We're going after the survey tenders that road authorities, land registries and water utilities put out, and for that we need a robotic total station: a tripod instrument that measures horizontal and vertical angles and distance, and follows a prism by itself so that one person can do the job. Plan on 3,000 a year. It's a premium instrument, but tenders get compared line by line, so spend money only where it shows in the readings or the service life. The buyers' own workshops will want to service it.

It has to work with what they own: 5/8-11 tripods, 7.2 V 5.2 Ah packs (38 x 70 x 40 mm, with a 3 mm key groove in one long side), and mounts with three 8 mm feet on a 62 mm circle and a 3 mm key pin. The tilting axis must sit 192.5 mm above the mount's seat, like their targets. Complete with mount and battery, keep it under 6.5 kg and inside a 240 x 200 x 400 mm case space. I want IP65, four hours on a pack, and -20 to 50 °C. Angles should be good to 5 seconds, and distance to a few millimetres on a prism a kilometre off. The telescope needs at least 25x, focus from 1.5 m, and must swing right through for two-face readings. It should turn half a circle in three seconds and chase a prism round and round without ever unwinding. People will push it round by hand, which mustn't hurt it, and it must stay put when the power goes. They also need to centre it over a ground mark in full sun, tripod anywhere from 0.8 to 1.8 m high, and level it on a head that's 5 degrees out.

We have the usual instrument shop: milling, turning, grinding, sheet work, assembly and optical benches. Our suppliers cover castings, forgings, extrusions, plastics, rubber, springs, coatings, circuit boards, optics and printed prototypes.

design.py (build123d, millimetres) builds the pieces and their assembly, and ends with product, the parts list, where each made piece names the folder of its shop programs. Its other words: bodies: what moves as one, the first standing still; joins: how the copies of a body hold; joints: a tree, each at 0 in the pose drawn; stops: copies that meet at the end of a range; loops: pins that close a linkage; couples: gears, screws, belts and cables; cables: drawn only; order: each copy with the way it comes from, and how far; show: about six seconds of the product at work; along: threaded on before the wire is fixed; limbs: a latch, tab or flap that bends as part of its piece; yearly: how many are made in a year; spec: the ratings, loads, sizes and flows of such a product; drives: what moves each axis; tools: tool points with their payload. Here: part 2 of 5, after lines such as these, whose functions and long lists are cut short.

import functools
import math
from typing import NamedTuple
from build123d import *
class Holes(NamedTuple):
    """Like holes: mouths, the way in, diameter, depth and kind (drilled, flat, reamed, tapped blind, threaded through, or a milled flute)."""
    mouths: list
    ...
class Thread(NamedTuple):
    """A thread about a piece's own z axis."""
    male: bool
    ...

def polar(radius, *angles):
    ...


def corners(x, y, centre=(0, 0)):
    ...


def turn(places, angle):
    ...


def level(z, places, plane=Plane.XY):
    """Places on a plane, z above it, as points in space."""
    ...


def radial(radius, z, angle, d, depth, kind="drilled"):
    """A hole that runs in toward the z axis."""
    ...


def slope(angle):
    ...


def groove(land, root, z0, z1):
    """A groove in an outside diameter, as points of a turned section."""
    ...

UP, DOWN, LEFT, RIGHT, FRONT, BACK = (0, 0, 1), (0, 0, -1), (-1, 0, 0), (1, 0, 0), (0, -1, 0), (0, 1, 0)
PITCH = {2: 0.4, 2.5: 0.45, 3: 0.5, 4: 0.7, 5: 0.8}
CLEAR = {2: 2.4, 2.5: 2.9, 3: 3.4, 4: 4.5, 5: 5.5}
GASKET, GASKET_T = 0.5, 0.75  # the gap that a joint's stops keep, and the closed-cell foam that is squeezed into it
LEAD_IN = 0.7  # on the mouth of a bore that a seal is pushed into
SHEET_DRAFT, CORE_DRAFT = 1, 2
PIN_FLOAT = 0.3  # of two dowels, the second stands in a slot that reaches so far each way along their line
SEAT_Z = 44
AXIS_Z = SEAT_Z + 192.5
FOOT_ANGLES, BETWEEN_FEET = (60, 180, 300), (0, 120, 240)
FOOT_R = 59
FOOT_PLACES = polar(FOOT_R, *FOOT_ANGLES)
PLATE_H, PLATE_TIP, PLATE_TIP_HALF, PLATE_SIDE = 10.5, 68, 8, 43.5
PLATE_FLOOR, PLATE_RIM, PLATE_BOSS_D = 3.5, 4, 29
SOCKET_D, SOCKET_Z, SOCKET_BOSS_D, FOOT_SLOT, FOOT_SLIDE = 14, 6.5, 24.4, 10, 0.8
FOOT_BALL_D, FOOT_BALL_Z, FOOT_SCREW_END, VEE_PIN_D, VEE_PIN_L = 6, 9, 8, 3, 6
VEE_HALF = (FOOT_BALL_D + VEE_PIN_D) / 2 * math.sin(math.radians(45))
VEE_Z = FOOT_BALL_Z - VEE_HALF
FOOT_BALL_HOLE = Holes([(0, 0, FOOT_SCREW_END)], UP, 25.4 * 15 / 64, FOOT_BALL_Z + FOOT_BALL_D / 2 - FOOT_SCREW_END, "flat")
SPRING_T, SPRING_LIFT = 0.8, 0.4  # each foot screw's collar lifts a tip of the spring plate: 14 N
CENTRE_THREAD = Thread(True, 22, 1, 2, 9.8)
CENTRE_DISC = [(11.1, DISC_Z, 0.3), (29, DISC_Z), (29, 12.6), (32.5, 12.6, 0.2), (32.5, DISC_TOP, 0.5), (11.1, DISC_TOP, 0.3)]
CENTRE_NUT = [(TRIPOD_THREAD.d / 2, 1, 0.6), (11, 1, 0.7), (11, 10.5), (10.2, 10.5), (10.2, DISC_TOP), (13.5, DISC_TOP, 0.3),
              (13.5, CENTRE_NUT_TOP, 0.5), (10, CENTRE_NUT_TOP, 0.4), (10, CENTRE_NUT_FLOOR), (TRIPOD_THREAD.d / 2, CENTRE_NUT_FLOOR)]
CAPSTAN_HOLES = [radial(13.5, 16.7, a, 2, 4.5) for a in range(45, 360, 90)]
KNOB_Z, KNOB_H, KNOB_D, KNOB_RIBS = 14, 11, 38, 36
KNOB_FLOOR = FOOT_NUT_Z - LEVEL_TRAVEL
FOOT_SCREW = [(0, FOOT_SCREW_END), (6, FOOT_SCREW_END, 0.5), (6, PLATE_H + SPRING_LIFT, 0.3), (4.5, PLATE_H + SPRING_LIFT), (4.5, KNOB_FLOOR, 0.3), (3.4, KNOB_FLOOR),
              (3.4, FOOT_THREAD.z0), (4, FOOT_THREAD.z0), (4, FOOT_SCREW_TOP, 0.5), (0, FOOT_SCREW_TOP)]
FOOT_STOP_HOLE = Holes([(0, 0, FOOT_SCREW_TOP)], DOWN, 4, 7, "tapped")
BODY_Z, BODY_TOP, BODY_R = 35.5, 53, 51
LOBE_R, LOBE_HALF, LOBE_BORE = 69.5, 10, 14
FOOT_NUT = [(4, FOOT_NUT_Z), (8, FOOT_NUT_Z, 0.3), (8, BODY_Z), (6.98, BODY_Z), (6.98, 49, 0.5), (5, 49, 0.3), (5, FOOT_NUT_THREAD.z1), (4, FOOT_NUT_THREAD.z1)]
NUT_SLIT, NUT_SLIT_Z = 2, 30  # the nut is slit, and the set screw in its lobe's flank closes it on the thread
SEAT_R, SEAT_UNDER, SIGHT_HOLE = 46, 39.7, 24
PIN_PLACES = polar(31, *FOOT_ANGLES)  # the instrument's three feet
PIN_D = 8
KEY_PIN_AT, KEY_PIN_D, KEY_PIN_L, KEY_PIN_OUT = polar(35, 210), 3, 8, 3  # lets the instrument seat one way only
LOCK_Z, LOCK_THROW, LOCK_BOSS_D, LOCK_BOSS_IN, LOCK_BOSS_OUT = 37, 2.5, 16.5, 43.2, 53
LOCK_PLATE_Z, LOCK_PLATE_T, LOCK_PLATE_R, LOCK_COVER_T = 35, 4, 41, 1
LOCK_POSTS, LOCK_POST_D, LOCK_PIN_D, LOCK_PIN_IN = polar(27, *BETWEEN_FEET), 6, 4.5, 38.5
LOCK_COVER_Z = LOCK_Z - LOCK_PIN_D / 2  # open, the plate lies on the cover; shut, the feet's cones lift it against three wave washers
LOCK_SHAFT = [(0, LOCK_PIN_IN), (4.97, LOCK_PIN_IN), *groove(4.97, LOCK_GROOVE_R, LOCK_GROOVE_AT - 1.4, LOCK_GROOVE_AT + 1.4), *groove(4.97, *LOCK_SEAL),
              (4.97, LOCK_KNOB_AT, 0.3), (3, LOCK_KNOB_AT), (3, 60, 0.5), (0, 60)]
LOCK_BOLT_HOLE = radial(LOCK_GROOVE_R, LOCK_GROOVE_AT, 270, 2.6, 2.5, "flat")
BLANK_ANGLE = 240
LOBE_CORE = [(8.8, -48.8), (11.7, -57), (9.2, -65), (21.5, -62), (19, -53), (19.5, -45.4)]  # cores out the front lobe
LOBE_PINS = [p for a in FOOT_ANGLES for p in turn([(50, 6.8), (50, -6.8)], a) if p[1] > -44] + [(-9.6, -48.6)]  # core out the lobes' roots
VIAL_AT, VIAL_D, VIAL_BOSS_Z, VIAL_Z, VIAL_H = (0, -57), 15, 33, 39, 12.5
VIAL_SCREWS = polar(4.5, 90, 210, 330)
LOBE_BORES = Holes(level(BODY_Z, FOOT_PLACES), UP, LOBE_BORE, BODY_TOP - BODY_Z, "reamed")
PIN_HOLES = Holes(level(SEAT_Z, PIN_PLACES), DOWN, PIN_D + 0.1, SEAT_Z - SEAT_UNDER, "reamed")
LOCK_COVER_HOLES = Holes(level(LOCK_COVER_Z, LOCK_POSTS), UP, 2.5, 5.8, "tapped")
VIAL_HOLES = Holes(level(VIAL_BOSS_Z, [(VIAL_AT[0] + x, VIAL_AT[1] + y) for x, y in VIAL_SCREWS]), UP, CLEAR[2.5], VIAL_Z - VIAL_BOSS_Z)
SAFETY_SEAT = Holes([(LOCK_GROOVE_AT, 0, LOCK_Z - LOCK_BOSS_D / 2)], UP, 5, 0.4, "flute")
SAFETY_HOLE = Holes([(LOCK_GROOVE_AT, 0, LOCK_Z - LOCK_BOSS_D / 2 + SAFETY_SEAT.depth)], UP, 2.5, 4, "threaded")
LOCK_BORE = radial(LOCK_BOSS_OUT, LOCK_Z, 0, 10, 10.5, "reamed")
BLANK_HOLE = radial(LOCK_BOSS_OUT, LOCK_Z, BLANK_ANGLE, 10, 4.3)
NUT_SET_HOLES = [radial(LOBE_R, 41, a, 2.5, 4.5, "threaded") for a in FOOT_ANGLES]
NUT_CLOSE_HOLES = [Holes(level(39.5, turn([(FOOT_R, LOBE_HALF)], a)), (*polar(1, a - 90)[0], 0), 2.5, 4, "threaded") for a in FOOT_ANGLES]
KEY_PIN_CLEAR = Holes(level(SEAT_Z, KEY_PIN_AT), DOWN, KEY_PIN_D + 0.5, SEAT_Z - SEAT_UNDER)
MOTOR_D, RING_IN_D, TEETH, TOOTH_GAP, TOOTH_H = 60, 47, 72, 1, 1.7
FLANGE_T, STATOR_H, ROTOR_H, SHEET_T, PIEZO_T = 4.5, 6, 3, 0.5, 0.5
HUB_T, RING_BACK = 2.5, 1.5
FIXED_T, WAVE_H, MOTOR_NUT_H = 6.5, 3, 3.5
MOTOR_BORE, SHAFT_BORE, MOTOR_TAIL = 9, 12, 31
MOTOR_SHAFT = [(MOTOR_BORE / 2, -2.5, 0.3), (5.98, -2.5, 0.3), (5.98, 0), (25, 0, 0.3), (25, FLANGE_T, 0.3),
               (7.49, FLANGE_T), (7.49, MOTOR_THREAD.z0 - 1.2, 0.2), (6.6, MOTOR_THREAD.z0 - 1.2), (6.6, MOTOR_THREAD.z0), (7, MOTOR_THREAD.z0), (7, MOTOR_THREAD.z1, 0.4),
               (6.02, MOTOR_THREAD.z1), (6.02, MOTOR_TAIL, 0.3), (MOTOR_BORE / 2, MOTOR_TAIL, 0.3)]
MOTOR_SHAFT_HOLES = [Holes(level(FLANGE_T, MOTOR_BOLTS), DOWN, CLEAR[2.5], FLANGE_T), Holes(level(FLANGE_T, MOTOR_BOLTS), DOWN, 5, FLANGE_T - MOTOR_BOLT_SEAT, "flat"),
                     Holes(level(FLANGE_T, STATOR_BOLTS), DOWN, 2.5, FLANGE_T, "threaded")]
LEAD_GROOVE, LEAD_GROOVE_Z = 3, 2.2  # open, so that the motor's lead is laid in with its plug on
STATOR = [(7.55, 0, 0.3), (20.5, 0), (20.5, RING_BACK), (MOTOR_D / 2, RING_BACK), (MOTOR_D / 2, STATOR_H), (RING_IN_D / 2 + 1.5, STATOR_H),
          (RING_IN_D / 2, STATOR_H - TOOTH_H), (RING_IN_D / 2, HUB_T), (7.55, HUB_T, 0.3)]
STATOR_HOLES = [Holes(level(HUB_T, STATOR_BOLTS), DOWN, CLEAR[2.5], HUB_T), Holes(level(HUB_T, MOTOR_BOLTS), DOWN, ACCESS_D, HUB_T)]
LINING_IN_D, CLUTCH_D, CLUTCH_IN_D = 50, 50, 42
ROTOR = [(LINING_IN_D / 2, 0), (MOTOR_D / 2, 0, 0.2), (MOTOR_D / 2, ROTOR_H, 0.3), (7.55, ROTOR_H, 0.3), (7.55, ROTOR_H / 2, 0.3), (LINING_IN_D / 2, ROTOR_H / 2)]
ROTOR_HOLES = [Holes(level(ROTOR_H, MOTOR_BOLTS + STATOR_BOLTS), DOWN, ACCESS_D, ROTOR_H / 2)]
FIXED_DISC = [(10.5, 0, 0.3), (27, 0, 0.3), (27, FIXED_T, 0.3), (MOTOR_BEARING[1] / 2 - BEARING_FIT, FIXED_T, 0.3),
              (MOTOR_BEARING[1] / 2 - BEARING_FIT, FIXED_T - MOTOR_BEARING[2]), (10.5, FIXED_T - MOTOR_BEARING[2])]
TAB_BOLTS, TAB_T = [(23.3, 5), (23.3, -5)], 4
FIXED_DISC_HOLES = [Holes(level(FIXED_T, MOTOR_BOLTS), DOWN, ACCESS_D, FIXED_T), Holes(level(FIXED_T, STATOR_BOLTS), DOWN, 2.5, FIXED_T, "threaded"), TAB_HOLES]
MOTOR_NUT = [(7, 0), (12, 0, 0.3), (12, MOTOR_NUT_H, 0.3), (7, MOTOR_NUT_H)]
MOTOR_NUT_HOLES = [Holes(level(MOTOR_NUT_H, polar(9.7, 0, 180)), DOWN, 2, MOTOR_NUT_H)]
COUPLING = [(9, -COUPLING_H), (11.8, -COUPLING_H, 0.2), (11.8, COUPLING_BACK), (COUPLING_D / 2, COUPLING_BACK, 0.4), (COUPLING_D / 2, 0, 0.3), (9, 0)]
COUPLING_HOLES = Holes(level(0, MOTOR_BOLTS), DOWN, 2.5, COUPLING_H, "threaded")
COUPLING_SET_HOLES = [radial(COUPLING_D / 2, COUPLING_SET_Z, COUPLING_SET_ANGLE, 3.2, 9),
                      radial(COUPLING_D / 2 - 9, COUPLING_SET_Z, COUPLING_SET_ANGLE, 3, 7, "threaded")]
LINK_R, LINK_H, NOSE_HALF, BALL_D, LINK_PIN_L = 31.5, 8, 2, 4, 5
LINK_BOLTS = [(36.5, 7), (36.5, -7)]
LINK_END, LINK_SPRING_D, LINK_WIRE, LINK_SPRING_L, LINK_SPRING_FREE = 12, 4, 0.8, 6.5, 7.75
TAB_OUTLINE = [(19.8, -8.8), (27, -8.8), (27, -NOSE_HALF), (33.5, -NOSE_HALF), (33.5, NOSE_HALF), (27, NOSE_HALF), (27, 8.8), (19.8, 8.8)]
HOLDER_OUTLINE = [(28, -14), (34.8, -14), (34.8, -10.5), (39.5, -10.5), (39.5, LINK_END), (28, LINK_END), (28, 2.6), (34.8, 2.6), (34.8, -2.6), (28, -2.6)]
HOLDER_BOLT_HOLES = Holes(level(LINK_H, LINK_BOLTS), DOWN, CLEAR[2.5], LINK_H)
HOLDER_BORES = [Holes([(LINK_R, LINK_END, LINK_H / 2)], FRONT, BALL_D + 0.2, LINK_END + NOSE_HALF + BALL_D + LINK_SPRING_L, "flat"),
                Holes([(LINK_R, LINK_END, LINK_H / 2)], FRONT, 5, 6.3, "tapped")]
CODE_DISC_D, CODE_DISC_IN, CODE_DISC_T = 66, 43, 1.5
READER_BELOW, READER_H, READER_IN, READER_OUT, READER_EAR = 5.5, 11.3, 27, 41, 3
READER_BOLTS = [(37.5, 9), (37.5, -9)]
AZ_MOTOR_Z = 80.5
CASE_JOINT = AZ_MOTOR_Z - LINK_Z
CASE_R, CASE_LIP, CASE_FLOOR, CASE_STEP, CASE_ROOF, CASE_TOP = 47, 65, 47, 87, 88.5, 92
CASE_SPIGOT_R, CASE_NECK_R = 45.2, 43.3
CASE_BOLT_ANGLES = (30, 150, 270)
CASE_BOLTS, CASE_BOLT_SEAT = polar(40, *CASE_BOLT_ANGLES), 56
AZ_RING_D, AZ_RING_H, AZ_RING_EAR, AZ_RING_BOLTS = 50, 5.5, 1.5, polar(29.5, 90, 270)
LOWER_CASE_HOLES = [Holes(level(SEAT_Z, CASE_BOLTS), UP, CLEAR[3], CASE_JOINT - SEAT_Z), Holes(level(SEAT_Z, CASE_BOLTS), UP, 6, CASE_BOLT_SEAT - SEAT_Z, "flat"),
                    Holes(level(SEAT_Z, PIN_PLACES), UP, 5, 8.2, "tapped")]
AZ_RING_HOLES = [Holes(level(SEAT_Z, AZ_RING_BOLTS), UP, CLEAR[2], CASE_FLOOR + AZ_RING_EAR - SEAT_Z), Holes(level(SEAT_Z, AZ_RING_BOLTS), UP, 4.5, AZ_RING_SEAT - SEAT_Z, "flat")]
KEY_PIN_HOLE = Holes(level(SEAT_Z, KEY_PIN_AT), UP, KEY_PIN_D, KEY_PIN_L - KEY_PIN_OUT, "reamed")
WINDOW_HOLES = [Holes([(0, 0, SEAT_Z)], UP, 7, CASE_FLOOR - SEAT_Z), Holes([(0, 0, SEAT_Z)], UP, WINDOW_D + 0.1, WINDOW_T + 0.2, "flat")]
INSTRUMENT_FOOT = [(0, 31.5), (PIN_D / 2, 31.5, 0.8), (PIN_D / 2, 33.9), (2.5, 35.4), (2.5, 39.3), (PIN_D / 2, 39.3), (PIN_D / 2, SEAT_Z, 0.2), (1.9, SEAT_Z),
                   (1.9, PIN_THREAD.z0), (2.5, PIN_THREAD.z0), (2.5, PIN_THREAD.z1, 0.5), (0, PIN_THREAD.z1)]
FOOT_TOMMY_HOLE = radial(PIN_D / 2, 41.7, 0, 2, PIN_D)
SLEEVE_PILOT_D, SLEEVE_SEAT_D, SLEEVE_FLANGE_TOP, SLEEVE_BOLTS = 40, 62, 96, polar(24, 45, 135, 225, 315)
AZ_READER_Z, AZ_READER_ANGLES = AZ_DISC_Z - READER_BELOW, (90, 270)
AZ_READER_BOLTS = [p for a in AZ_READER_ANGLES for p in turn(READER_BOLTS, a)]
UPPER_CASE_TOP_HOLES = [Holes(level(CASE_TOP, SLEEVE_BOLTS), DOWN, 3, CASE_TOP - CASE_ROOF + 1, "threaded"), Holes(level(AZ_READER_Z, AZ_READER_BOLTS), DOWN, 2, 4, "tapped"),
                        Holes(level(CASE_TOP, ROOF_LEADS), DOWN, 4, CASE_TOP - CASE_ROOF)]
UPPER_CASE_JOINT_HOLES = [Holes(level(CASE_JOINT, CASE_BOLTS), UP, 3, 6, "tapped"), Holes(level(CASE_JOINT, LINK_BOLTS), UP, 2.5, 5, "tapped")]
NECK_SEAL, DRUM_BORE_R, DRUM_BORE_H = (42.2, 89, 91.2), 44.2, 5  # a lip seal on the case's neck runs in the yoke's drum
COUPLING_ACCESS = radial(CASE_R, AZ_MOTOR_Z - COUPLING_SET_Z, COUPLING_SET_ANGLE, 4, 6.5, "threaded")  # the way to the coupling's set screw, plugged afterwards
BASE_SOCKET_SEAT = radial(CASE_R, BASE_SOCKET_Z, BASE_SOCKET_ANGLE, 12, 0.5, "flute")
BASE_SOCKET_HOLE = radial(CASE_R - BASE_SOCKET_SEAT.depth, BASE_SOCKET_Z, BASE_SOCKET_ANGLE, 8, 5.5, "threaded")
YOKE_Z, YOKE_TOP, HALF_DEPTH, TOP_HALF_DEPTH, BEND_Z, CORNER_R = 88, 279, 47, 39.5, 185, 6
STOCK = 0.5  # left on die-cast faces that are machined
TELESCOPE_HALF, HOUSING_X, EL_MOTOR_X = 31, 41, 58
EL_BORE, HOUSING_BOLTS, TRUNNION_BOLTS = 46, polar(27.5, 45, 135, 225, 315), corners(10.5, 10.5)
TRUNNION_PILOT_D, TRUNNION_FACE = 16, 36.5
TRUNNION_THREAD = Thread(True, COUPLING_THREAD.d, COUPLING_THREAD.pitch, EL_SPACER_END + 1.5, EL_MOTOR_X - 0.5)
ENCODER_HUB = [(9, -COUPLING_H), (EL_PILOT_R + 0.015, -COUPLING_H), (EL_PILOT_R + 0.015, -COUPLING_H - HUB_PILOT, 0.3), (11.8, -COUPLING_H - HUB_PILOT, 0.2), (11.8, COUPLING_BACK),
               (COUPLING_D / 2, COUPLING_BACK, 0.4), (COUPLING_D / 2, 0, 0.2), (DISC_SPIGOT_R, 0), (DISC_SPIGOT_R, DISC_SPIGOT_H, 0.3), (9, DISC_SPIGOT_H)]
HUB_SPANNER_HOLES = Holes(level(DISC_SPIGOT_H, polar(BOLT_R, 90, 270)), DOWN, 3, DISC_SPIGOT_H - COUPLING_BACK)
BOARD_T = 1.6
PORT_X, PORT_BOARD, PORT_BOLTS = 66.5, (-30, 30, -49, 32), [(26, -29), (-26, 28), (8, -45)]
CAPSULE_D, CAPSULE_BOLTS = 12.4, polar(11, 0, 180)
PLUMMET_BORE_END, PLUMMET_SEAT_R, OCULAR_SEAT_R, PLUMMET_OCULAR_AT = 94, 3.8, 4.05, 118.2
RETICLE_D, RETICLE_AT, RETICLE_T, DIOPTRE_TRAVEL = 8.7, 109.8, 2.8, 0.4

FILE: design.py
# ---- control panel: x right, y up the slope, z out of the face
PANEL_LEAN = 20
PANEL = Plane((0, -72, 139), x_dir=RIGHT, z_dir=(0, -1, slope(PANEL_LEAN)))
PANEL_LEFT, PANEL_STEP, PANEL_RIGHT, PANEL_LOW, SCREEN_TOP, KEYPAD_TOP = -66.8, 40.3, 89.5, -72.2, 19.3, 26.2
BEZEL_H, FACE_T, KEYPAD_DROP, PANEL_BACK, LOW_CREASE = 8, 3, 1, 18, -62
PANEL_JOINT = -BEZEL_H - GASKET
PANEL_BOLTS = [(-62, 14.5), (35.8, 14.5), (84.6, 21.4), (-62, -67.5), (35.8, -67.5), (84.6, -67.5)]
PANEL_BOLT_SEAT, PANEL_STOP_D = -4.2, 5
SCREEN_AT, SCREEN_WINDOW, SCREEN_MODULE = (-10.7, -26.3), (95.5, 57.5), (105, 67, 4)  # 4.3 inch module
KEY_D, KEY_X, KEY_Y, KEY_PITCH = 6.4, 53.7, 14.8, (11.4, 9)
ROUND_KEYS = [(KEY_X + i * KEY_PITCH[0], KEY_Y - j * KEY_PITCH[1]) for j in range(7) for i in range(3 if j < 6 else 1)]
ENTER_AT, ENTER_SIZE, CURSOR_AT, CURSOR_R = (54.6, -58.4), 9.4, (71.4, -47.2), 7
CURSOR_ANGLES = (0, 90, 180, 270)
CURSOR_KEYS = [(CURSOR_AT[0] + x, CURSOR_AT[1] + y) for x, y in polar(CURSOR_R, *CURSOR_ANGLES)]
KEYS = ROUND_KEYS + [ENTER_AT] + CURSOR_KEYS
LIGHT_HOLE = (54.2, -48.3)
MAT_T, KEY_TOP, KEY_BOARD = 2.8, 0.8, (46.5, 85.5, -65.2, 19.2)
KEY_BOARD_Z = -FACE_T - MAT_T - BOARD_T
SWITCH_H, KEY_POCKET, KEY_WEB = 1.6, 2.25, 0.8  # the switch; the pocket under a key, and the span of its web
SWITCH_ROOM = SWITCH_H + 0.2  # with its free travel
KEY_BOLTS = [(82.5, 1.3), (82.5, -25.7), (64, -60.5), (62, -37.5)]
# Ribs carry the key board's edges, right under the mat's sealing lip; the gap on the left passes the flat cable
KEY_RIB_T = 1.3
KEY_RIBS = [*((KEY_BOARD[0] + 0.3, KEY_BOARD[0] + 0.3 + KEY_RIB_T, y0, y1) for y0, y1 in ((-7.5, KEYPAD_TOP), (PANEL_LOW, -32.5))),
            *((x, PANEL_RIGHT, y - KEY_RIB_T / 2, y + KEY_RIB_T / 2) for x, y in ((KEY_BOARD[0] + 1, KEY_BOARD[3] - 1), (KEY_BOARD[0] + 1, KEY_BOARD[2] + 1), (81, -12), (81, -45))),
            (KEY_BOLTS[2][0] - 1.6, KEY_BOLTS[2][0] + 1.6, KEY_BOARD[2] + 1, KEY_BOARD[2] + 3)]
MAIN_Z, MAIN_BOARD, MAIN_BOLTS = -10, (-58, 38, -60, 5), [(-54, 1), (-54, -56), (34, -56), (33, 1)]
NECK = (-46.5, 46.5, -29, 15)
NECK_FACE = Plane(PANEL.to_local_coords(Vector(0, -HALF_DEPTH - GASKET, 0)), x_dir=RIGHT, z_dir=(0, -slope(PANEL_LEAN), 1))
REAR_COVER, REAR_COVER_H = (-46, 46, 102.5, 147), 7

# ---- telescope: origin where the axes cross, y toward the target
BOX_BACK, BOX_FRONT, BOX_HALF_H, BOX_R, BOX_WALL, BOX_END_WALL = -43, 53, 27.7, 6, 3, 6
CAP_Z, CAP_TOP, CAP_DOME, CAP_SEAT = BOX_HALF_H + GASKET, 59, 200, 32.5
CAP_BOLTS = [(x, y) for x in (26.5, -26.5) for y in (BOX_BACK + 5.5, BOX_FRONT - 5.5)]
CAP_BOSS_R = 4  # the body's bosses back the gasket all round each cap screw, so that the screw stands outside the sealed room
SIGHT_BOLTS, SIGHT_H, SIGHT_HALF, SIGHT_FOOT = [(6.3, 9), (6.3, -3)], 6.8, 3.2, 1.6
SIGHT_Y = (-8, 14)
GUIDE_Z, GUIDE_D = 43, 11
OPTICS = Plane((0, 0, 0), x_dir=RIGHT, z_dir=BACK)
EYE_END = Plane((0, 0, 0), x_dir=RIGHT, z_dir=FRONT)
OBJECTIVE_END, EYEPIECE_END, APERTURE = 70, 72, 38
BARREL_D, FOCUS_TUBE_D, BARREL_IN, CARRIER_Y, OBJECTIVE_Y, OBJECTIVE_T = 46, 34, 12, 38, 54, 11
TUBE_FIT = 0.025  # on the radius: the body, warmed to 100 C, shrinks onto both tubes with their flanges home
BARREL_THREAD = Thread(False, 44, 0.75, OBJECTIVE_Y + OBJECTIVE_T - 1, OBJECTIVE_END)
BARREL = [(8.8, BARREL_IN), (13, BARREL_IN, 0.4), (13, 18), (BARREL_D / 2 - 0.2, 38), (BARREL_D / 2 - 0.2, 45.3), (BARREL_D / 2 + TUBE_FIT, 46.3), (BARREL_D / 2 + TUBE_FIT, BOX_FRONT),
          (26, BOX_FRONT, 0.3), (26, OBJECTIVE_END, 1), (22, OBJECTIVE_END, 0.3),
          (22, BARREL_THREAD.z0), (21.625, BARREL_THREAD.z0), (21.625, BARREL_THREAD.z0 - 1.2), (21.05, BARREL_THREAD.z0 - 2), (21.05, OBJECTIVE_Y), (APERTURE / 2, OBJECTIVE_Y), (APERTURE / 2, 44), (18.05, 43), (18.05, CARRIER_Y), (17, CARRIER_Y), (8.8, BARREL_IN + 1)]
# Both emitters shine at the knife-edge mirror behind the objective, the ranging laser from below and the tracking beam from above
MIRROR_HALF = 4
LASER_Y = CARRIER_Y + 2 + MIRROR_HALF / 2
BEAM_HOLES = [radial(BARREL_D / 2, LASER_Y, a, 5, 6) for a in (90, 270)]
TUBE_SET_Y, TUBE_SEAT = (BOX_FRONT - 3.3, BOX_BACK + 3.3), 0.6  # each set screw clocks its tube in a seat
TUBE_SEAL = (1.4, 0.8)  # width and depth of the recess in which each flange squeezes its O-ring endways; the ring hugs its tube and passes no edge
BARREL_SEATS = [radial(BARREL_D / 2 + TUBE_FIT, TUBE_SET_Y[0], a, 3.1, TUBE_SEAT + TUBE_FIT, "flat") for a in (90, 270)]
FOCUS_TUBE_SEATS = [radial(FOCUS_TUBE_D / 2 + TUBE_FIT, -TUBE_SET_Y[1], a, 3.1, TUBE_SEAT + TUBE_FIT, "flat") for a in (90, 270)]
RETAINER_THREAD = Thread(True, BARREL_THREAD.d, BARREL_THREAD.pitch, 0, 3.5)
RETAINER = [(19.5, 0), (22, 0, 0.4), (22, 3.5, 0.4), (20.5, 3.5)]
RETAINER_NOTCHES = Holes(level(RETAINER_THREAD.z1, polar(20.5, 0, 180)), DOWN, 2, 1.2, "flute")  # for a ring spanner
RING_AT, PLATE_AT, PLATE_FACE, FOCUS_D, FOCUS_FLUTES = -BOX_BACK + 0.3, 61, 64, 61, 24
# An objective of 90 and a focus lens of -31 make 256, 30x with the ocular of 8.5; from infinity to 1.3 m the lens moves 8.2
FOCUS_TRAVEL, FOCUS_PIN_AT, SLIDER_HALF, FOCUS_BORE = 8.5, 49.3, 3, 26
FOCUS_SEAL, FOCUS_RING_BORE_R = (22.7, 43.7, 45.3), 24.08
FOCUS_TUBE = [(FOCUS_BORE / 2, 16, 0.5), (15, 16, 0.4), (15, 33.5), (FOCUS_TUBE_D / 2 - 0.2, 35.3), (FOCUS_TUBE_D / 2 + TUBE_FIT, 36.3), (FOCUS_TUBE_D / 2 + TUBE_FIT, -BOX_BACK),
              (24, -BOX_BACK, 0.2), *groove(24, *FOCUS_SEAL), (24, 46, 0.2), (FOCUS_TUBE_D / 2 - 0.02, 46), (FOCUS_TUBE_D / 2 - 0.02, PLATE_AT, 0.3), (FOCUS_BORE / 2, PLATE_AT, 0.3)]
PLATE_BOLTS, PLATE_PINS = polar(15, 82, -82), polar(15, 45, -45)  # two dowels, in a hole and a slot, locate the plate that carries the reticle
FOCUS_TUBE_HOLES = Holes(level(PLATE_AT, PLATE_BOLTS), DOWN, 2, 5, "tapped")
FOCUS_PIN_HOLES = Holes(level(PLATE_AT, PLATE_PINS), DOWN, 2, 3.5, "reamed")
# Two spring plungers press the cell, with ten times its weight, onto the two edges of a flat, so that it keeps its place in the bore
CELL_FLAT, CELL_LAND_END, PLUNGER_D = 10.4, 33, 3
FOCUS_CELL = [(8, 12), (12.97, 12, 0.4), (12.97, CELL_LAND_END), (12.8, CELL_LAND_END + 0.2), (12.8, FOCUS_PIN_AT + SLIDER_HALF, 0.3), (11.8, FOCUS_PIN_AT + SLIDER_HALF), (11.8, 39.3), (9.05, 38), (9.05, 13.5), (8, 13.5)]
CELL_RELIEF = (20, 12, 27)  # the flat's width, and the ends of its middle line
PLUNGER_HOLES = Holes([(FOCUS_BORE / 2, 0, z) for z in (20, 29)], LEFT, PLUNGER_D, 4.5, "reamed")
CELL_PIN_HOLE = radial(13, FOCUS_PIN_AT, 0, 2, 2.5, "reamed")
SLIDER_THREAD = Thread(True, 42, 2, FOCUS_PIN_AT - SLIDER_HALF, FOCUS_PIN_AT + SLIDER_HALF)
SLIDER = [(FOCUS_TUBE_D / 2 + 0.02, SLIDER_THREAD.z0, 0.3), (21, SLIDER_THREAD.z0, 0.5), (21, SLIDER_THREAD.z1, 0.5), (FOCUS_TUBE_D / 2 + 0.02, SLIDER_THREAD.z1, 0.3)]
SLIDER_PIN_HOLE = radial(21, FOCUS_PIN_AT, 0, 2, 5, "reamed")
FOCUS_THREAD = Thread(False, SLIDER_THREAD.d, SLIDER_THREAD.pitch, 46.05, PLATE_AT - 0.05)
FOCUS_RING = [(FOCUS_RING_BORE_R, RING_AT, 0.4), (FOCUS_D / 2, RING_AT, 0.6), (FOCUS_D / 2, 61.5), (28.5, 63.5), (27.7, 63.5), (27.7, FOCUS_THREAD.z1), (21, FOCUS_THREAD.z1), (21, FOCUS_THREAD.z0), (FOCUS_RING_BORE_R, FOCUS_THREAD.z0)]
EYE_X, COLLAR_D, COLLAR_TOP, PLATE_D = -9, 30.4, 68.2, 55
PLATE_GROOVE = (22.9, 24.9, PLATE_AT + 1)  # for the lip seal on the focus ring's outer face
# The eyepiece's flange runs between the plate and the collar, which also guides it on an O-ring
COLLAR_BORE, EYE_SEAT, EYE_SEAL = 27, PLATE_FACE + 0.4, (11.45, 66.3, 67.7)
EYE_FLANGE = (COLLAR_BORE / 2 - 0.2, EYE_SEAT + DIOPTRE_TRAVEL, EYE_SEAT + DIOPTRE_TRAVEL + 0.6)
EYE_THREAD = Thread(True, 12, 0.5, 61.5, 64)
EYEPIECE = [(3, EYE_THREAD.z0), (6, EYE_THREAD.z0, 0.3), *groove(6, 5.6, EYE_THREAD.z1, EYE_FLANGE[1])[:3], EYE_FLANGE[:2], EYE_FLANGE[::2], (12.2, EYE_FLANGE[2]), *groove(12.2, *EYE_SEAL),
            (12.2, 70.5), (10.5, EYEPIECE_END), (8.4, EYEPIECE_END), (8.3, 71.6), (OCULAR_SEAT_R, 71.2), (OCULAR_SEAT_R, 64), (3, 64)]
COLLAR = [(COLLAR_BORE / 2, PLATE_FACE), (COLLAR_D / 2, PLATE_FACE), (COLLAR_D / 2, COLLAR_TOP, 1.2), (12.25, COLLAR_TOP), (12.25, EYE_FLANGE[2] + DIOPTRE_TRAVEL, 0.4), (COLLAR_BORE / 2, EYE_FLANGE[2] + DIOPTRE_TRAVEL)]
SHIELD_Z, SHIELD_T, SHIELD, SHIELD_BOLTS = 24, 2, (-27.5, 27.5, -32, 40), corners(24.8, 10.5)
STANDOFF_H, OPTIC_BOARD, OPTIC_BOLTS = 8, (-22, 22, -31, 22), corners(17.5, 22, (0, -4.5))
SHIELD_WINDOW, SHIELD_LEAD, LASER_BOLTS = (-9, 9, -17, 11), 24.5, [(7, 30), (-7, 30)]
BOX_SIDE_HOLES = [Holes([(s * TELESCOPE_HALF, y, z) for y, z in TRUNNION_BOLTS], (-s, 0, 0), 3, 6.2, "tapped") for s in (1, -1)]
BOX_PILOT_HOLE = Holes([(TELESCOPE_HALF, 0, 0)], LEFT, TRUNNION_PILOT_D, 2 * TELESCOPE_HALF, "reamed")
BOX_FACE_HOLES = [hole for s in (1, -1) for hole in (
    Holes(level(s * BOX_HALF_H, CAP_BOLTS), (0, 0, -s), 2.5, 6.2, "tapped"), Holes(level(s * SHIELD_Z, SHIELD_BOLTS), (0, 0, -s), 2, 4.2, "tapped"),
    Holes([(0, TUBE_SET_Y[0], s * BOX_HALF_H)], (0, 0, -s), 3, 5.5, "threaded"), Holes([(0, TUBE_SET_Y[1], s * BOX_HALF_H)], (0, 0, -s), 3, 11.5, "threaded"))]

# ---- where the leads plug in, on each board
PLUG_H, POWER_PLUG_H, PACK_PLUG_H, SIDE_PLUG_H, FLAT_PLUG_H = 4.3, 9.8, 16.5, 2.1, 1
DRIVE_PLUGS = {name: (x, z - AXIS_Z) for name, x, z in (("battery", 26, 146.5), ("port", 26, 162), ("heads", 26, 134), ("outside", 26, 124), ("serial", 26, 115.5), ("main", -26, 146.5),
                                                        ("azimuth", -26.5, 133), ("tilt", -26, 162), ("elevation", -26.5, 120), ("jog", -2, 187))}
PORT_PLUGS = {"drive": (-14, PORT_BOARD[2]), "main": (21, PORT_BOARD[2]), "telescope": (0, 18), "head 1": (PORT_BOARD[1], 22), "head 2": (PORT_BOARD[0], -22)}
JOG_PLUG = (-20, 116)
MAIN_PLUGS = {"drive": (11, 0), "port": (-9, 0), "screen": (-35, -8), "keys": (MAIN_BOARD[1], -20)}
KEY_PLUG = (KEY_BOARD[0], MAIN_PLUGS["keys"][1])
OPTIC_PLUGS = {"left": (-14.5, 0), "right": (14.5, 0), "emitter": (-5.5, 16.5), "front": (5.5, 16.5), "back": (0, OPTIC_BOARD[2])}


# ======== features that many pieces share ========

CUT, KEEP = Mode.SUBTRACT, Mode.INTERSECT
ON_BASE = (Align.CENTER, Align.CENTER, Align.MIN)


def chamfered(section):
    """A section's corner points, with its chamfers worked in."""
    points = []
    for before, corner, after in zip(section[-1:] + section[:-1], section, section[1:] + section[:1]):
        here = Vector(*corner[:2])
        if len(corner) == 2:
            points.append(corner)
        else:
            points += [tuple(here + (Vector(*other[:2]) - here).normalized() * corner[2])[:2] for other in (before, after)]
    return points


def turned(section, mode=Mode.ADD, at=Plane.XY):
    with BuildSketch(Plane(at.origin, x_dir=at.x_dir, z_dir=-at.y_dir)) as half:
        Polygon(*chamfered(section), align=None)
    revolve(half.sketch, Axis(at.origin, at.z_dir), mode=mode)


def rod(places, d, z0, z1, mode=Mode.ADD, at=Plane.XY):
    with Locations(at.offset(min(z0, z1))), Locations(*places):
        Cylinder(d / 2, abs(z1 - z0), align=ON_BASE, mode=mode)


def post(places, d, root, tip, draft=SHEET_DRAFT, mode=Mode.ADD, at=Plane.XY):
    """Drafted bosses or pins; d is the diameter at the tip."""
    radii = (d / 2 + abs(tip - root) * slope(draft), d / 2)
    with Locations(at.offset(min(root, tip))), Locations(*places):
        Cone(*(radii if tip > root else radii[::-1]), abs(tip - root), align=ON_BASE, mode=mode)


def grown(box, by):
    return box[0] - by, box[1] + by, box[2] - by, box[3] + by


def about(centre, half_x, half_y):
    return centre[0] - half_x, centre[0] + half_x, centre[1] - half_y, centre[1] + half_y


def oblong(box, r, z, at=Plane.XY):
    """Sketch of the rectangle (x0, x1, y0, y1) with corner radius r."""
    x0, x1, y0, y1 = box
    with BuildSketch(at.offset(z)) as sketch:
        with Locations(((x0 + x1) / 2, (y0 + y1) / 2)):
            RectangleRounded(x1 - x0, y1 - y0, r) if r else Rectangle(x1 - x0, y1 - y0)
    return sketch.sketch


def outline(points, radii, z, at=Plane.XY):
    """Sketch of a polygon, with a radius for all corners or for each."""
    radii = radii if isinstance(radii, (list, tuple)) else [radii] * len(points)
    with BuildSketch(at.offset(z)) as sketch:
        Polygon(*points, align=None)
        for point, r in zip(points, radii):
            if r:
                fillet(sketch.vertices().sort_by_distance((*point, 0))[0], r)
    return sketch.sketch


def inset(points, by):
    """An anticlockwise polygon with every side moved inward."""
    moved = []
    for a, b, c in zip(points[-1:] + points[:-1], points, points[1:] + points[:1]):
        m, n = ((Vector(*q) - Vector(*p)).normalized().rotate(Axis.Z, 90) for p, q in ((a, b), (b, c)))
        moved.append(tuple(Vector(*b) + (m + n) * (by / (1 + m.dot(n))))[:2])
    return moved


def block(box, z0, z1, r=0, mode=Mode.ADD, at=Plane.XY):
    extrude(oblong(box, r, min(z0, z1), at), abs(z1 - z0), dir=at.z_dir, mode=mode)


def pad(box, r, root, tip, draft=SHEET_DRAFT, mode=Mode.ADD, at=Plane.XY):
    """A drafted block; box and r are those of the tip."""
    more = abs(tip - root) * slope(draft)
    loft([oblong(grown(box, more), r + more if r else 0, root, at), oblong(box, r, tip, at)], ruled=True, mode=mode)


def core_hole(holes):
    """Diameter and depth of the drill that goes before a blind tap."""
    return holes.d - PITCH[holes.d], holes.depth + 1.6 * PITCH[holes.d]


def drill(*patterns):
    tools = []
    for holes in patterns:
        sizes = [(holes.d, holes.depth), core_hole(holes)] if holes.kind == "tapped" else [(holes.d, holes.depth)]
        tools += [Solid.make_cylinder(d / 2, depth, Plane(mouth, z_dir=holes.way)) for mouth in holes.mouths for d, depth in sizes]
    if tools:
        add(tools, mode=CUT)


def lead_in(holes):
    """Chamfers the mouths of holes."""
    add([Solid.make_cone(holes.d / 2 + LEAD_IN, holes.d / 2, LEAD_IN, Plane(mouth, z_dir=holes.way)) for mouth in holes.mouths], mode=CUT)


def flute_places(d, count, cutter, deep):
    return polar(d / 2 + cutter / 2 - deep, *(360 * k / count for k in range(count)))


def rim_at(part, z):
    """The edges that lie in the plane at height z."""
    return part.edges().filter_by(lambda e: abs(e.bounding_box().min.Z - z) < 0.01 and abs(e.bounding_box().max.Z - z) < 0.01)


def sharp_edges(part, where):
    """The edges at which faces meet at more than 50 degrees, and whose bounding box passes a test. A room's edges are the inside corners of its moulding."""
    normals = {}
    for face in part.faces():
        for edge in face.edges().filter_by(lambda e: where(e.bounding_box())):
            normals.setdefault(edge, []).append(face.normal_at(edge @ 0.5))
    return [edge for edge, pair in normals.items() if len(pair) == 2 and pair[0].get_angle(pair[1]) > 50]


def dowel_slot(places, width, z0, z1):
    """Cuts the slot for the second of two dowels."""
    (x0, y0), (x1, y1) = places
    with BuildSketch(Plane.XY.offset(z0)) as slot:
        with Locations((x1, y1)):
            SlotCenterToCenter(2 * PIN_FLOAT, width, rotation=math.degrees(math.atan2(y1 - y0, x1 - x0)))
    extrude(slot.sketch, z1 - z0, mode=CUT)


def lathe_piece(section, *patterns):
    with BuildPart() as piece:
        turned(section)
        drill(*patterns)
    return piece.part


def lip_seal(rim, root, z0, z1):
    """A low-drag seal for a groove: a heel, and a thin lip that is drawn a little into the bore of radius rim. The bore comes on from above, so the lip trails, and it faces the weather."""
    heel = root + 0.45 * (rim - root)
    return lathe_piece([(root, z0), (heel, z0), (heel, z1 - 0.6), (rim + 0.08, z0), (rim + 0.08, z0 + 0.4), (heel, z1), (root, z1)])


def wall_slot(width, z0, z1, r0, r1):
    """Cuts a slot along z, between the centres of its ends, through a tube's wall from x = r0 to r1."""
    with BuildSketch(Plane.YZ.offset(min(r0, r1))) as slot:
        with Locations((0, (z0 + z1) / 2)):
            SlotCenterToCenter(z1 - z0, width, rotation=90)
    extrude(slot.sketch, abs(r1 - r0), mode=CUT)


def ring(d, bore, z0, z1):
    with BuildPart() as piece:
        rod([(0, 0)], d, z0, z1)
        if bore:
            rod([(0, 0)], bore, z0, z1, CUT)
    return piece.part


CENTRE = [(0, 0)]


# ======== tribrach ========

def triangle(z, by=0.0):
    """The base plate's outline: three blunt tips and bowed sides."""
    tips = [p for a in FOOT_ANGLES for p in turn([(PLATE_TIP - by, -PLATE_TIP_HALF + by * slope(30)), (PLATE_TIP - by, PLATE_TIP_HALF - by * slope(30))], a)]
    with BuildSketch(Plane.XY.offset(z)) as sketch:
        with BuildLine():
            for k, a in enumerate(FOOT_ANGLES):
                Line(tips[2 * k], tips[2 * k + 1])
                ThreePointArc(tips[2 * k + 1], polar(PLATE_SIDE - by, a + 60)[0], tips[(2 * k + 2) % 6])
        make_face()
        fillet(sketch.vertices(), 3)
    return sketch.sketch


@functools.cache
def base_plate_casting():
    with BuildPart() as room:
        loft([triangle(PLATE_FLOOR, PLATE_RIM + 0.4), triangle(PLATE_H, PLATE_RIM)], ruled=True)
        post(CENTRE, PLATE_BOSS_D, PLATE_FLOOR, PLATE_H, 3, CUT)
        post(FOOT_PLACES, SOCKET_BOSS_D, PLATE_FLOOR, PLATE_H, 3, CUT)
        for a in FOOT_ANGLES:
            pad((10, FOOT_R, -1.5, 1.5), 0, PLATE_FLOOR, PLATE_H, 3, CUT, Plane.XY.rotated((0, 0, a)))
        fillet(rim_at(room, PLATE_FLOOR), 0.8)
    with BuildPart() as plate:
        loft([triangle(0), triangle(PLATE_H, 0.3)], ruled=True)
        add(room.part, mode=CUT)
        post(FOOT_PLACES, SOCKET_D, PLATE_H, SOCKET_Z, 4, CUT)
        for a in FOOT_ANGLES:  # the beds of the vees' pins
            bed = about((FOOT_R, 0), VEE_PIN_L / 2 + 0.2, VEE_HALF + VEE_PIN_D / 2 * (1 - slope(3)))
            pad(bed, 0.3, SOCKET_Z, VEE_Z - VEE_PIN_D / 2, 3, CUT, Plane.XY.rotated((0, 0, a)))
        post(CENTRE, CENTRE_THREAD.d - 3, PLATE_H, 0, 3, CUT)
    return plate.part


PLATE_THREAD_HOLE = Holes([(0, 0, PLATE_H)], DOWN, CENTRE_THREAD.d, PLATE_H, "threaded")


def make_base_plate():
    with BuildPart() as plate:
        add(base_plate_casting())
        drill(PLATE_THREAD_HOLE)
    return plate.part


def make_spring_plate():
    with BuildPart() as plate:
        extrude(triangle(0, 1.5), SPRING_T, dir=UP)
        with BuildSketch():
            with PolarLocations(FOOT_R + FOOT_SLIDE / 2, len(FOOT_ANGLES), FOOT_ANGLES[0]):
                SlotCenterToCenter(FOOT_SLIDE, FOOT_SLOT)
        extrude(amount=SPRING_T, mode=CUT)
        rod(CENTRE, CENTRE_THREAD.d + 0.4, 0, SPRING_T, CUT)
    return plate.part


def make_centre_disc():
    return lathe_piece(CENTRE_DISC)


def make_centre_nut():
    return lathe_piece(CENTRE_NUT, *CAPSTAN_HOLES)

def make_foot_screw():
    return lathe_piece(FOOT_SCREW, FOOT_STOP_HOLE, FOOT_BALL_HOLE)


def make_foot_nut():
    with BuildPart() as nut:
        turned(FOOT_NUT)
        wall_slot(NUT_SLIT, NUT_SLIT_Z, BODY_TOP, -3, -9)
    return nut.part


def make_foot_knob():
    r, floor = KNOB_D / 2, KNOB_FLOOR - KNOB_Z
    with BuildPart() as knob:
        turned([(4.47, floor - 3), (4.7, 0), (6.8, 0), (6.9, floor - 2.2), (10.4, floor - 2.2, 1), (10.6, KNOB_H - 2.2), (r - 3, KNOB_H - 2.2, 0.8), (r - 2.8, 0), (r, 0),
                (r - 0.2, KNOB_H, 0.9), (8.5, KNOB_H, 0.4), (8.3, floor), (4.47, floor)])
        post(flute_places(KNOB_D, KNOB_RIBS, 2, 0.7), 2, KNOB_H, 0, mode=CUT)
    return knob.part


def make_foot_cap():
    with BuildPart() as cap:
        turned([(5.6, -3), (LOBE_BORE / 2 + 0.045, -3, 0.3), (LOBE_BORE / 2 + 0.045, 0), (7.5, 0), (7.4, 4, 1), (0, 4), (0, 2.4), (5.5, 2.4, 0.5)])
    return cap.part


def lobed(z, by):
    """The tribrach body's outline: a ring with a lobe for each foot screw; the front one also carries the level."""
    tip, half = LOBE_R - by, LOBE_HALF - by
    lobe = [(40, -half), (tip, -half), (tip, half), (40, half)]
    front = [(-13.5 + by, -40), (-13.5 + by, -69 + by), (10, -69 + by), *turn(lobe[1:], FOOT_ANGLES[2])]
    lobes = [outline(turn(lobe, a), (0, 3, 3, 0), 0) for a in FOOT_ANGLES[:2]] + [outline(front, (0, 11, 50, 12, 3, 0), 0)]
    with BuildSketch(Plane.XY.offset(z)) as sketch:
        Circle(BODY_R - by)
        add(lobes)
        fillet(sketch.vertices().filter_by(lambda v: abs(math.hypot(v.X, v.Y) - BODY_R + by) < 0.01 and v.X < BODY_R - 1), 5)
    return sketch.sketch


def side_boss(angle, inner):
    with BuildPart() as boss:
        rod(CENTRE, LOCK_BOSS_D, 40, 56, at=Plane((0, 0, LOCK_Z), z_dir=(*polar(1, angle)[0], 0)))
        turned([(inner + 0.4, LOCK_Z - 9), (LOCK_BOSS_OUT - 0.3, LOCK_Z - 9), (LOCK_BOSS_OUT, LOCK_Z), (LOCK_BOSS_OUT - 0.3, LOCK_Z + 9), (inner - 0.4, LOCK_Z + 9)], KEEP)
    return boss.part


def lock_core(root, mode=Mode.ADD):
    post(CENTRE, 7, root, LOCK_BOSS_IN - 1, 3, mode, Plane((0, 0, LOCK_Z), x_dir=(0, 1, 1), z_dir=RIGHT))


@functools.cache
def tribrach_casting():
    """Parted at the lock's axis, so that both side bosses draw."""
    with BuildPart() as body:
        loft([lobed(BODY_Z, 0.05), lobed(LOCK_Z, 0), lobed(BODY_TOP, 0.35)], ruled=True)
        post(CENTRE, 2 * SEAT_R - 2, BODY_Z, SEAT_UNDER, 4, CUT)
        add([side_boss(0, LOCK_BOSS_IN), side_boss(BLANK_ANGLE, SEAT_R - 1.3)])
        post([VIAL_AT], VIAL_D, BODY_Z, VIAL_BOSS_Z, 5)
        post(LOCK_POSTS, LOCK_POST_D - 0.4, SEAT_UNDER, LOCK_COVER_Z, 3)
        post(CENTRE, 2 * (SEAT_R - STOCK - 0.3), BODY_TOP, SEAT_Z + STOCK, 3, CUT)
        post(CENTRE, SIGHT_HOLE, SEAT_Z + STOCK, SEAT_UNDER, 4, CUT)
        pad((LOCK_PIN_IN - 1.5, LOCK_BOSS_IN - 0.6, -5.5, 5.5), 1.5, SEAT_Z + STOCK, SEAT_UNDER, 4, CUT)  # room for the lock's crank
        post(FOOT_PLACES, LOBE_BORE - 2.4, BODY_TOP, BODY_Z, 2.3, CUT)
        post([VIAL_AT], VIAL_D + 0.6, BODY_TOP, VIAL_Z, 2.6, CUT)
        post(LOBE_PINS, 3.4, BODY_Z, BODY_TOP - 6, 2.5, CUT)
        lock_core(LOCK_BOSS_OUT + 1, CUT)
        loft([outline(inset(LOBE_CORE, -0.55), 2.05, BODY_Z), outline(LOBE_CORE, 1.5, BODY_TOP - 3.5)], ruled=True, mode=CUT)
    return body.part


def make_tribrach_body():
    with BuildPart() as body:
        add(tribrach_casting())
        rod(CENTRE, 2 * SEAT_R, SEAT_Z, BODY_TOP, CUT)
        drill(LOBE_BORES, PIN_HOLES, LOCK_COVER_HOLES, VIAL_HOLES, LOCK_BORE, SAFETY_SEAT, SAFETY_HOLE, BLANK_HOLE, KEY_PIN_CLEAR, *NUT_SET_HOLES, *NUT_CLOSE_HOLES)
        lead_in(LOCK_BORE)
    return body.part


def make_lock_plate():
    """Drawn shut: each keyhole narrows onto the cone of a foot, and the wave washers draw the foot down."""
    stroke = 2 * LOCK_THROW
    keyhole = [(-3.3, -stroke), (3.3, -stroke), (2.62, 3.5), (-2.62, 3.5)]
    slots = [outline([(x + u, y + v) for u, v in keyhole], (0, 0, 1.5, 1.5), 0) for x, y in PIN_PLACES]
    with BuildPart() as plate:
        with BuildSketch():
            with Locations((0, -LOCK_THROW)):
                Circle(LOCK_PLATE_R)
                Circle(18, mode=CUT)
                with Locations(*LOCK_POSTS):
                    SlotCenterToCenter(stroke, LOCK_POST_D + 0.3, rotation=90, mode=CUT)
                with Locations((LOCK_PLATE_R, 0)):
                    RectangleRounded(2 * (LOCK_PLATE_R - LOCK_PIN_IN) + 1.5, LOCK_PIN_D + 0.2, 0.5, mode=CUT)
            with Locations(*((x, y - stroke) for x, y in PIN_PLACES)):
                Circle(PIN_D / 2 + 0.3, mode=CUT)
            add(slots, mode=CUT)
        extrude(amount=LOCK_PLATE_T)
    return plate.part


def make_lock_cover():
    with BuildPart() as cover:
        rod(CENTRE, 2 * LOCK_PLATE_R + 2, 0, LOCK_COVER_T)
        rod(CENTRE, 40, 0, LOCK_COVER_T, CUT)
        rod(PIN_PLACES, PIN_D + 1, 0, LOCK_COVER_T, CUT)
        rod(LOCK_POSTS, CLEAR[2.5], 0, LOCK_COVER_T, CUT)
    return cover.part


def make_lock_shaft():
    with BuildPart() as shaft:
        turned(LOCK_SHAFT)
        rod(CENTRE, 12, LOCK_PIN_IN, LOCK_BOSS_IN, CUT)
        rod([(-LOCK_THROW, 0)], LOCK_PIN_D, LOCK_PIN_IN, LOCK_BOSS_IN)
        drill(LOCK_BOLT_HOLE)
    return shaft.part


LOCK_WING_Z = 7
LOCK_KNOB_HOLE = Holes([(0, 0, 0)], UP, 25.4 * 15 / 64, 7)


def lock_knob_moulding():
    with BuildPart() as knob:
        post(CENTRE, 9.6, LOCK_WING_Z, 0)
        pad((-7.5, 7.5, -5, 5), 4.5, LOCK_WING_Z, 10.7, 3)
        fillet(rim_at(knob, 10.7), 1)
        post(CENTRE, 5, 0, LOCK_KNOB_HOLE.depth, mode=CUT)
    return knob.part


def make_lock_knob():
    r, depth = LOCK_KNOB_HOLE.d / 2, LOCK_KNOB_HOLE.depth
    with BuildPart() as knob:
        add(lock_knob_moulding())
        turned([(0, 0), (r, 0), (r, depth), (0, depth + r * slope(31))], CUT)
    return knob.part


def make_blanking_cap():
    plug_r = BLANK_HOLE.d / 2 + 0.1  # tight in the widest drilled hole
    with BuildPart() as cap:
        turned([(3.4, -4), (plug_r, -4, 0.4), (plug_r, 0), (8, 0), (7.9, 1), (5, 1.7), (0, 1.9), (0, 0), (3.3, 0)])
    return cap.part


def make_level_screw():
    """M2.5 x 10, with a capstan head."""
    return lathe_piece([(0, -10), (1.25, -10, 0.3), (1.25, 0), (2.4, 0, 0.2), (2.4, 3.2, 0.4), (0, 3.2)], *(radial(2.4, 1.6, a, 1.3, 4.8) for a in (0, 90)))


def make_level_vial():
    with BuildPart() as vial:
        turned([(0, 0), (1.2, 0), (1.5, 1), (VIAL_D / 2, 1), (VIAL_D / 2, VIAL_H, 0.6), (6, VIAL_H), (6, VIAL_H - 0.6), (0, VIAL_H - 0.2)])
        rod(VIAL_SCREWS, 2.5, 1, 6, CUT)
    return vial.part


# ======== ultrasonic motor ========

def make_motor_shaft():
    with BuildPart() as shaft:
        turned(MOTOR_SHAFT)
        drill(*MOTOR_SHAFT_HOLES)
        block((-LEAD_GROOVE / 2, LEAD_GROOVE / 2, 0, MOTOR_D / 2), MOTOR_SHAFT[0][1], LEAD_GROOVE_Z, mode=CUT)
    return shaft.part


def make_stator():
    with BuildPart() as stator:
        turned(STATOR)
        with BuildSketch(Plane.XY.offset(STATOR_H)):
            with PolarLocations((MOTOR_D + RING_IN_D) / 4, TEETH):
                Rectangle(9, TOOTH_GAP)
        extrude(amount=-TOOTH_H, mode=CUT)
        drill(*STATOR_HOLES)
    return stator.part


def make_piezo_ring():
    return ring(MOTOR_D, RING_IN_D, RING_BACK - PIEZO_T, RING_BACK)


def make_lining():
    return ring(MOTOR_D - 0.4, LINING_IN_D, 0, SHEET_T)


def make_rotor_disc():
    return lathe_piece(ROTOR, *ROTOR_HOLES)


def make_clutch_sheet():
    return ring(CLUTCH_D, CLUTCH_IN_D, 0, SHEET_T)


def make_fixed_disc():
    return lathe_piece(FIXED_DISC, *FIXED_DISC_HOLES)


def make_wave_spring():
    with BuildPart() as spring:
        turned([(7.6, 0), (8.9, 0), (8.9, WAVE_H), (7.6, WAVE_H)])
    return spring.part


def make_motor_nut():
    return lathe_piece(MOTOR_NUT, *MOTOR_NUT_HOLES)


def make_coupling_ring():
    return lathe_piece(COUPLING, COUPLING_HOLES, *COUPLING_SET_HOLES)


def make_link_tab():
    with BuildPart() as tab:
        extrude(outline(TAB_OUTLINE, 0.8, 0), TAB_T, dir=UP)
        rod(TAB_BOLTS, CLEAR[2], 0, TAB_T, CUT)
    return tab.part


HOLDER_RADII = (1, 1, 1.6, 1.1, 1.5, 1, 0.5, 1.6, 1.6, 0.5)


def make_link_holder():
    with BuildPart() as holder:
        extrude(outline(HOLDER_OUTLINE, HOLDER_RADII, 0), LINK_H, dir=UP)
        drill(HOLDER_BOLT_HOLES, *HOLDER_BORES)
    return holder.part


def make_link_spring():
    return ring(LINK_SPRING_D, LINK_SPRING_D - 2 * LINK_WIRE, 0, LINK_SPRING_L)


# ======== encoders and slip rings ========

def make_code_disc():
    return ring(CODE_DISC_D, CODE_DISC_IN, 0, CODE_DISC_T)


def make_encoder_hub():
    return lathe_piece(ENCODER_HUB, HUB_SPANNER_HOLES, *COUPLING_SET_HOLES)


def make_read_head():
    """It reads the disc from one side, so that it is screwed down before the disc comes."""
    with BuildPart() as head:
        block((READER_IN, READER_OUT, -6, 6), 0, READER_H, 1)
        block((34.5, 40.5, -11.5, 11.5), 0, READER_EAR, 2)
        block((0, CODE_DISC_D / 2 + 1, -7, 7), READER_BELOW - 0.8, READER_H, mode=CUT)
        rod(READER_BOLTS, CLEAR[2], 0, READER_EAR, CUT)
    return head.part


def make_base_slip_ring_stator():
    with BuildPart() as stator:
        rod(CENTRE, AZ_RING_D, 0, AZ_RING_H)
        block((-3, 3, -32.5, 32.5), AZ_RING_EAR, AZ_RING_H, 2.5)
        rod(CENTRE, 20.2, 0, AZ_RING_H, CUT)
        rod(AZ_RING_BOLTS, 2, 0, AZ_RING_H, CUT)
    return stator.part


def make_base_slip_ring_rotor():
    tail = AZ_MOTOR_Z - MOTOR_TAIL - CASE_FLOOR
    return lathe_piece([(2.5, 0.3), (10, 0.3), (10, AZ_RING_H), (6, AZ_RING_H, 0.3), (6, tail), (2.5, tail)])


def make_capsule_stator():
    with BuildPart() as stator:
        rod(CENTRE, 28, PORT_X - 4, PORT_X)
        rod(CENTRE, CAPSULE_D, PORT_X, PORT_X + 9)
        rod(CENTRE, 8.2, PORT_X - 4, PORT_X + 4, CUT)
        rod(CAPSULE_BOLTS, 2, PORT_X - 4, PORT_X, CUT)
    return stator.part


def make_capsule_rotor():
    return lathe_piece([(0, 51), (SHAFT_BORE / 2 - 0.05, 51, 0.5), (SHAFT_BORE / 2 - 0.05, TRUNNION_THREAD.z1), (7, TRUNNION_THREAD.z1), (7, 60.5), (4, 60.5), (4, PORT_X + 3.9), (0, PORT_X + 3.9)])


# ======== fixed base and azimuth axis ========

@functools.cache
def lower_case_casting():
    with BuildPart() as room:
        post(CENTRE, 84.6, CASE_JOINT + STOCK, CASE_FLOOR, 2.7)
        post(PIN_PLACES, 9, CASE_FLOOR, 56.5, 3, CUT)
        post(AZ_RING_BOLTS, 5.5, CASE_FLOOR, CASE_FLOOR + AZ_RING_EAR, 4, CUT)
        post(KEY_PIN_AT, 6.5, CASE_FLOOR, CASE_FLOOR + 5.5, 4, CUT)
        for a in CASE_BOLT_ANGLES:
            pad((35.6, 50, -4.4, 4.4), 4.2, CASE_FLOOR, CASE_JOINT + STOCK, 2.5, CUT, Plane.XY.rotated((0, 0, a)))
        fillet(rim_at(room, CASE_FLOOR), 0.8)
    with BuildPart() as case:
        turned([(0, SEAT_Z - STOCK), (SEAT_R + 0.2, SEAT_Z - STOCK), (SEAT_R + 0.5, BODY_TOP + 0.5), (CASE_R + 0.3, BODY_TOP + 1.5), (CASE_R + 0.6, CASE_LIP + STOCK), (CASE_SPIGOT_R - 0.4, CASE_LIP + STOCK),
                (CASE_SPIGOT_R - 0.6, CASE_JOINT + STOCK), (0, CASE_JOINT + STOCK)])
        add(room.part, mode=CUT)
        post(PIN_PLACES, 3.2, SEAT_Z - STOCK, SEAT_Z + 7, 2.5, CUT)
        post(CASE_BOLTS, 4.6, SEAT_Z - STOCK, CASE_BOLT_SEAT - STOCK, 2, CUT)
        post(CASE_BOLTS, 2.6, CASE_BOLT_SEAT - STOCK, CASE_JOINT + STOCK, 2.5, CUT)
    return case.part


LOWER_CASE = [(0, SEAT_Z), (SEAT_R - 0.15, SEAT_Z, 0.6), (SEAT_R - 0.15, BODY_TOP + 0.6), (CASE_R, BODY_TOP + 1.8), (CASE_R, CASE_LIP, 0.2), (CASE_SPIGOT_R, CASE_LIP, 0.4), (CASE_SPIGOT_R, CASE_JOINT), (0, CASE_JOINT)]


def make_lower_case():
    with BuildPart() as case:
        add(lower_case_casting())
        turned(LOWER_CASE, KEEP)
        drill(*LOWER_CASE_HOLES, *WINDOW_HOLES, *AZ_RING_HOLES, KEY_PIN_HOLE)
    return case.part


@functools.cache
def upper_case_casting():
    with BuildPart() as room:
        turned([(0, CASE_JOINT - STOCK), (42.5, CASE_JOINT - STOCK), (41.6, CASE_STEP - 4), (39.5, CASE_ROOF), (0, CASE_ROOF)])
        for a in CASE_BOLT_ANGLES:
            pad((37, 46, -3, 3), 2.8, CASE_ROOF, CASE_JOINT - STOCK, 1.5, CUT, Plane.XY.rotated((0, 0, a)))
        for x, y in LINK_BOLTS:
            pad((x - 2.8, 46, y - 2.8, y + 2.8), 2.5, CASE_ROOF, CASE_JOINT - STOCK, 1.5, CUT)
        post(CENTRE, 54, CASE_ROOF, CASE_ROOF - 1, 45, CUT)
    with BuildPart() as case:
        turned([(0, CASE_JOINT - STOCK), (CASE_SPIGOT_R + 0.4, CASE_JOINT - STOCK), (CASE_SPIGOT_R + 0.6, CASE_LIP - 0.3), (CASE_R + 0.8, CASE_LIP - 0.3), (CASE_R + 0.3, CASE_STEP + STOCK),
                (CASE_NECK_R + 0.6, CASE_STEP + STOCK), (CASE_NECK_R + 0.4, CASE_TOP), (29.5, CASE_TOP), (29, CASE_TOP + STOCK), (0, CASE_TOP + STOCK)])
        add(room.part, mode=CUT)
        post(CENTRE, SLEEVE_PILOT_D - 1.6, CASE_ROOF - 1, CASE_TOP + STOCK, 4, CUT)
        post(AZ_READER_BOLTS, 5.5, CASE_TOP, AZ_READER_Z + STOCK, 1.5)
    return case.part


CASE_GROOVE = (CASE_JOINT + 1.2, CASE_JOINT + 2.6, CASE_SPIGOT_R - 0.8)  # for an O-ring of 1 mm cord
UPPER_CASE = [(SLEEVE_PILOT_D / 2, CASE_JOINT), (CASE_SPIGOT_R - 0.04, CASE_JOINT, 0.4), (CASE_SPIGOT_R - 0.04, CASE_GROOVE[0]), (CASE_GROOVE[2], CASE_GROOVE[0]), (CASE_GROOVE[2], CASE_GROOVE[1]),
              (CASE_SPIGOT_R - 0.04, CASE_GROOVE[1]), (CASE_SPIGOT_R - 0.04, CASE_LIP + 0.2), (CASE_R, CASE_LIP + 0.2), (CASE_R, CASE_STEP, 0.5), (CASE_NECK_R, CASE_STEP),
              *groove(CASE_NECK_R, *NECK_SEAL), (CASE_NECK_R, AZ_READER_Z), (SLEEVE_PILOT_D / 2, AZ_READER_Z)]


def make_upper_case():
    with BuildPart() as case:
        add(upper_case_casting())
        turned(UPPER_CASE, KEEP)
        rod(CENTRE, SLEEVE_SEAT_D, CASE_TOP, CASE_TOP + STOCK, CUT)
        drill(*UPPER_CASE_TOP_HOLES, *UPPER_CASE_JOINT_HOLES, BASE_SOCKET_SEAT, BASE_SOCKET_HOLE, COUPLING_ACCESS)
    return case.part


def make_base_socket():
    return lathe_piece([(0, -9), (4, -9, 0.5), (4, 0), (5.8, 0), (5.8, 2), (5, 2), (5, 6, 0.4), (3.6, 6), (3.6, 1), (0, 1)])


def make_instrument_foot():
    return lathe_piece(INSTRUMENT_FOOT, FOOT_TOMMY_HOLE)
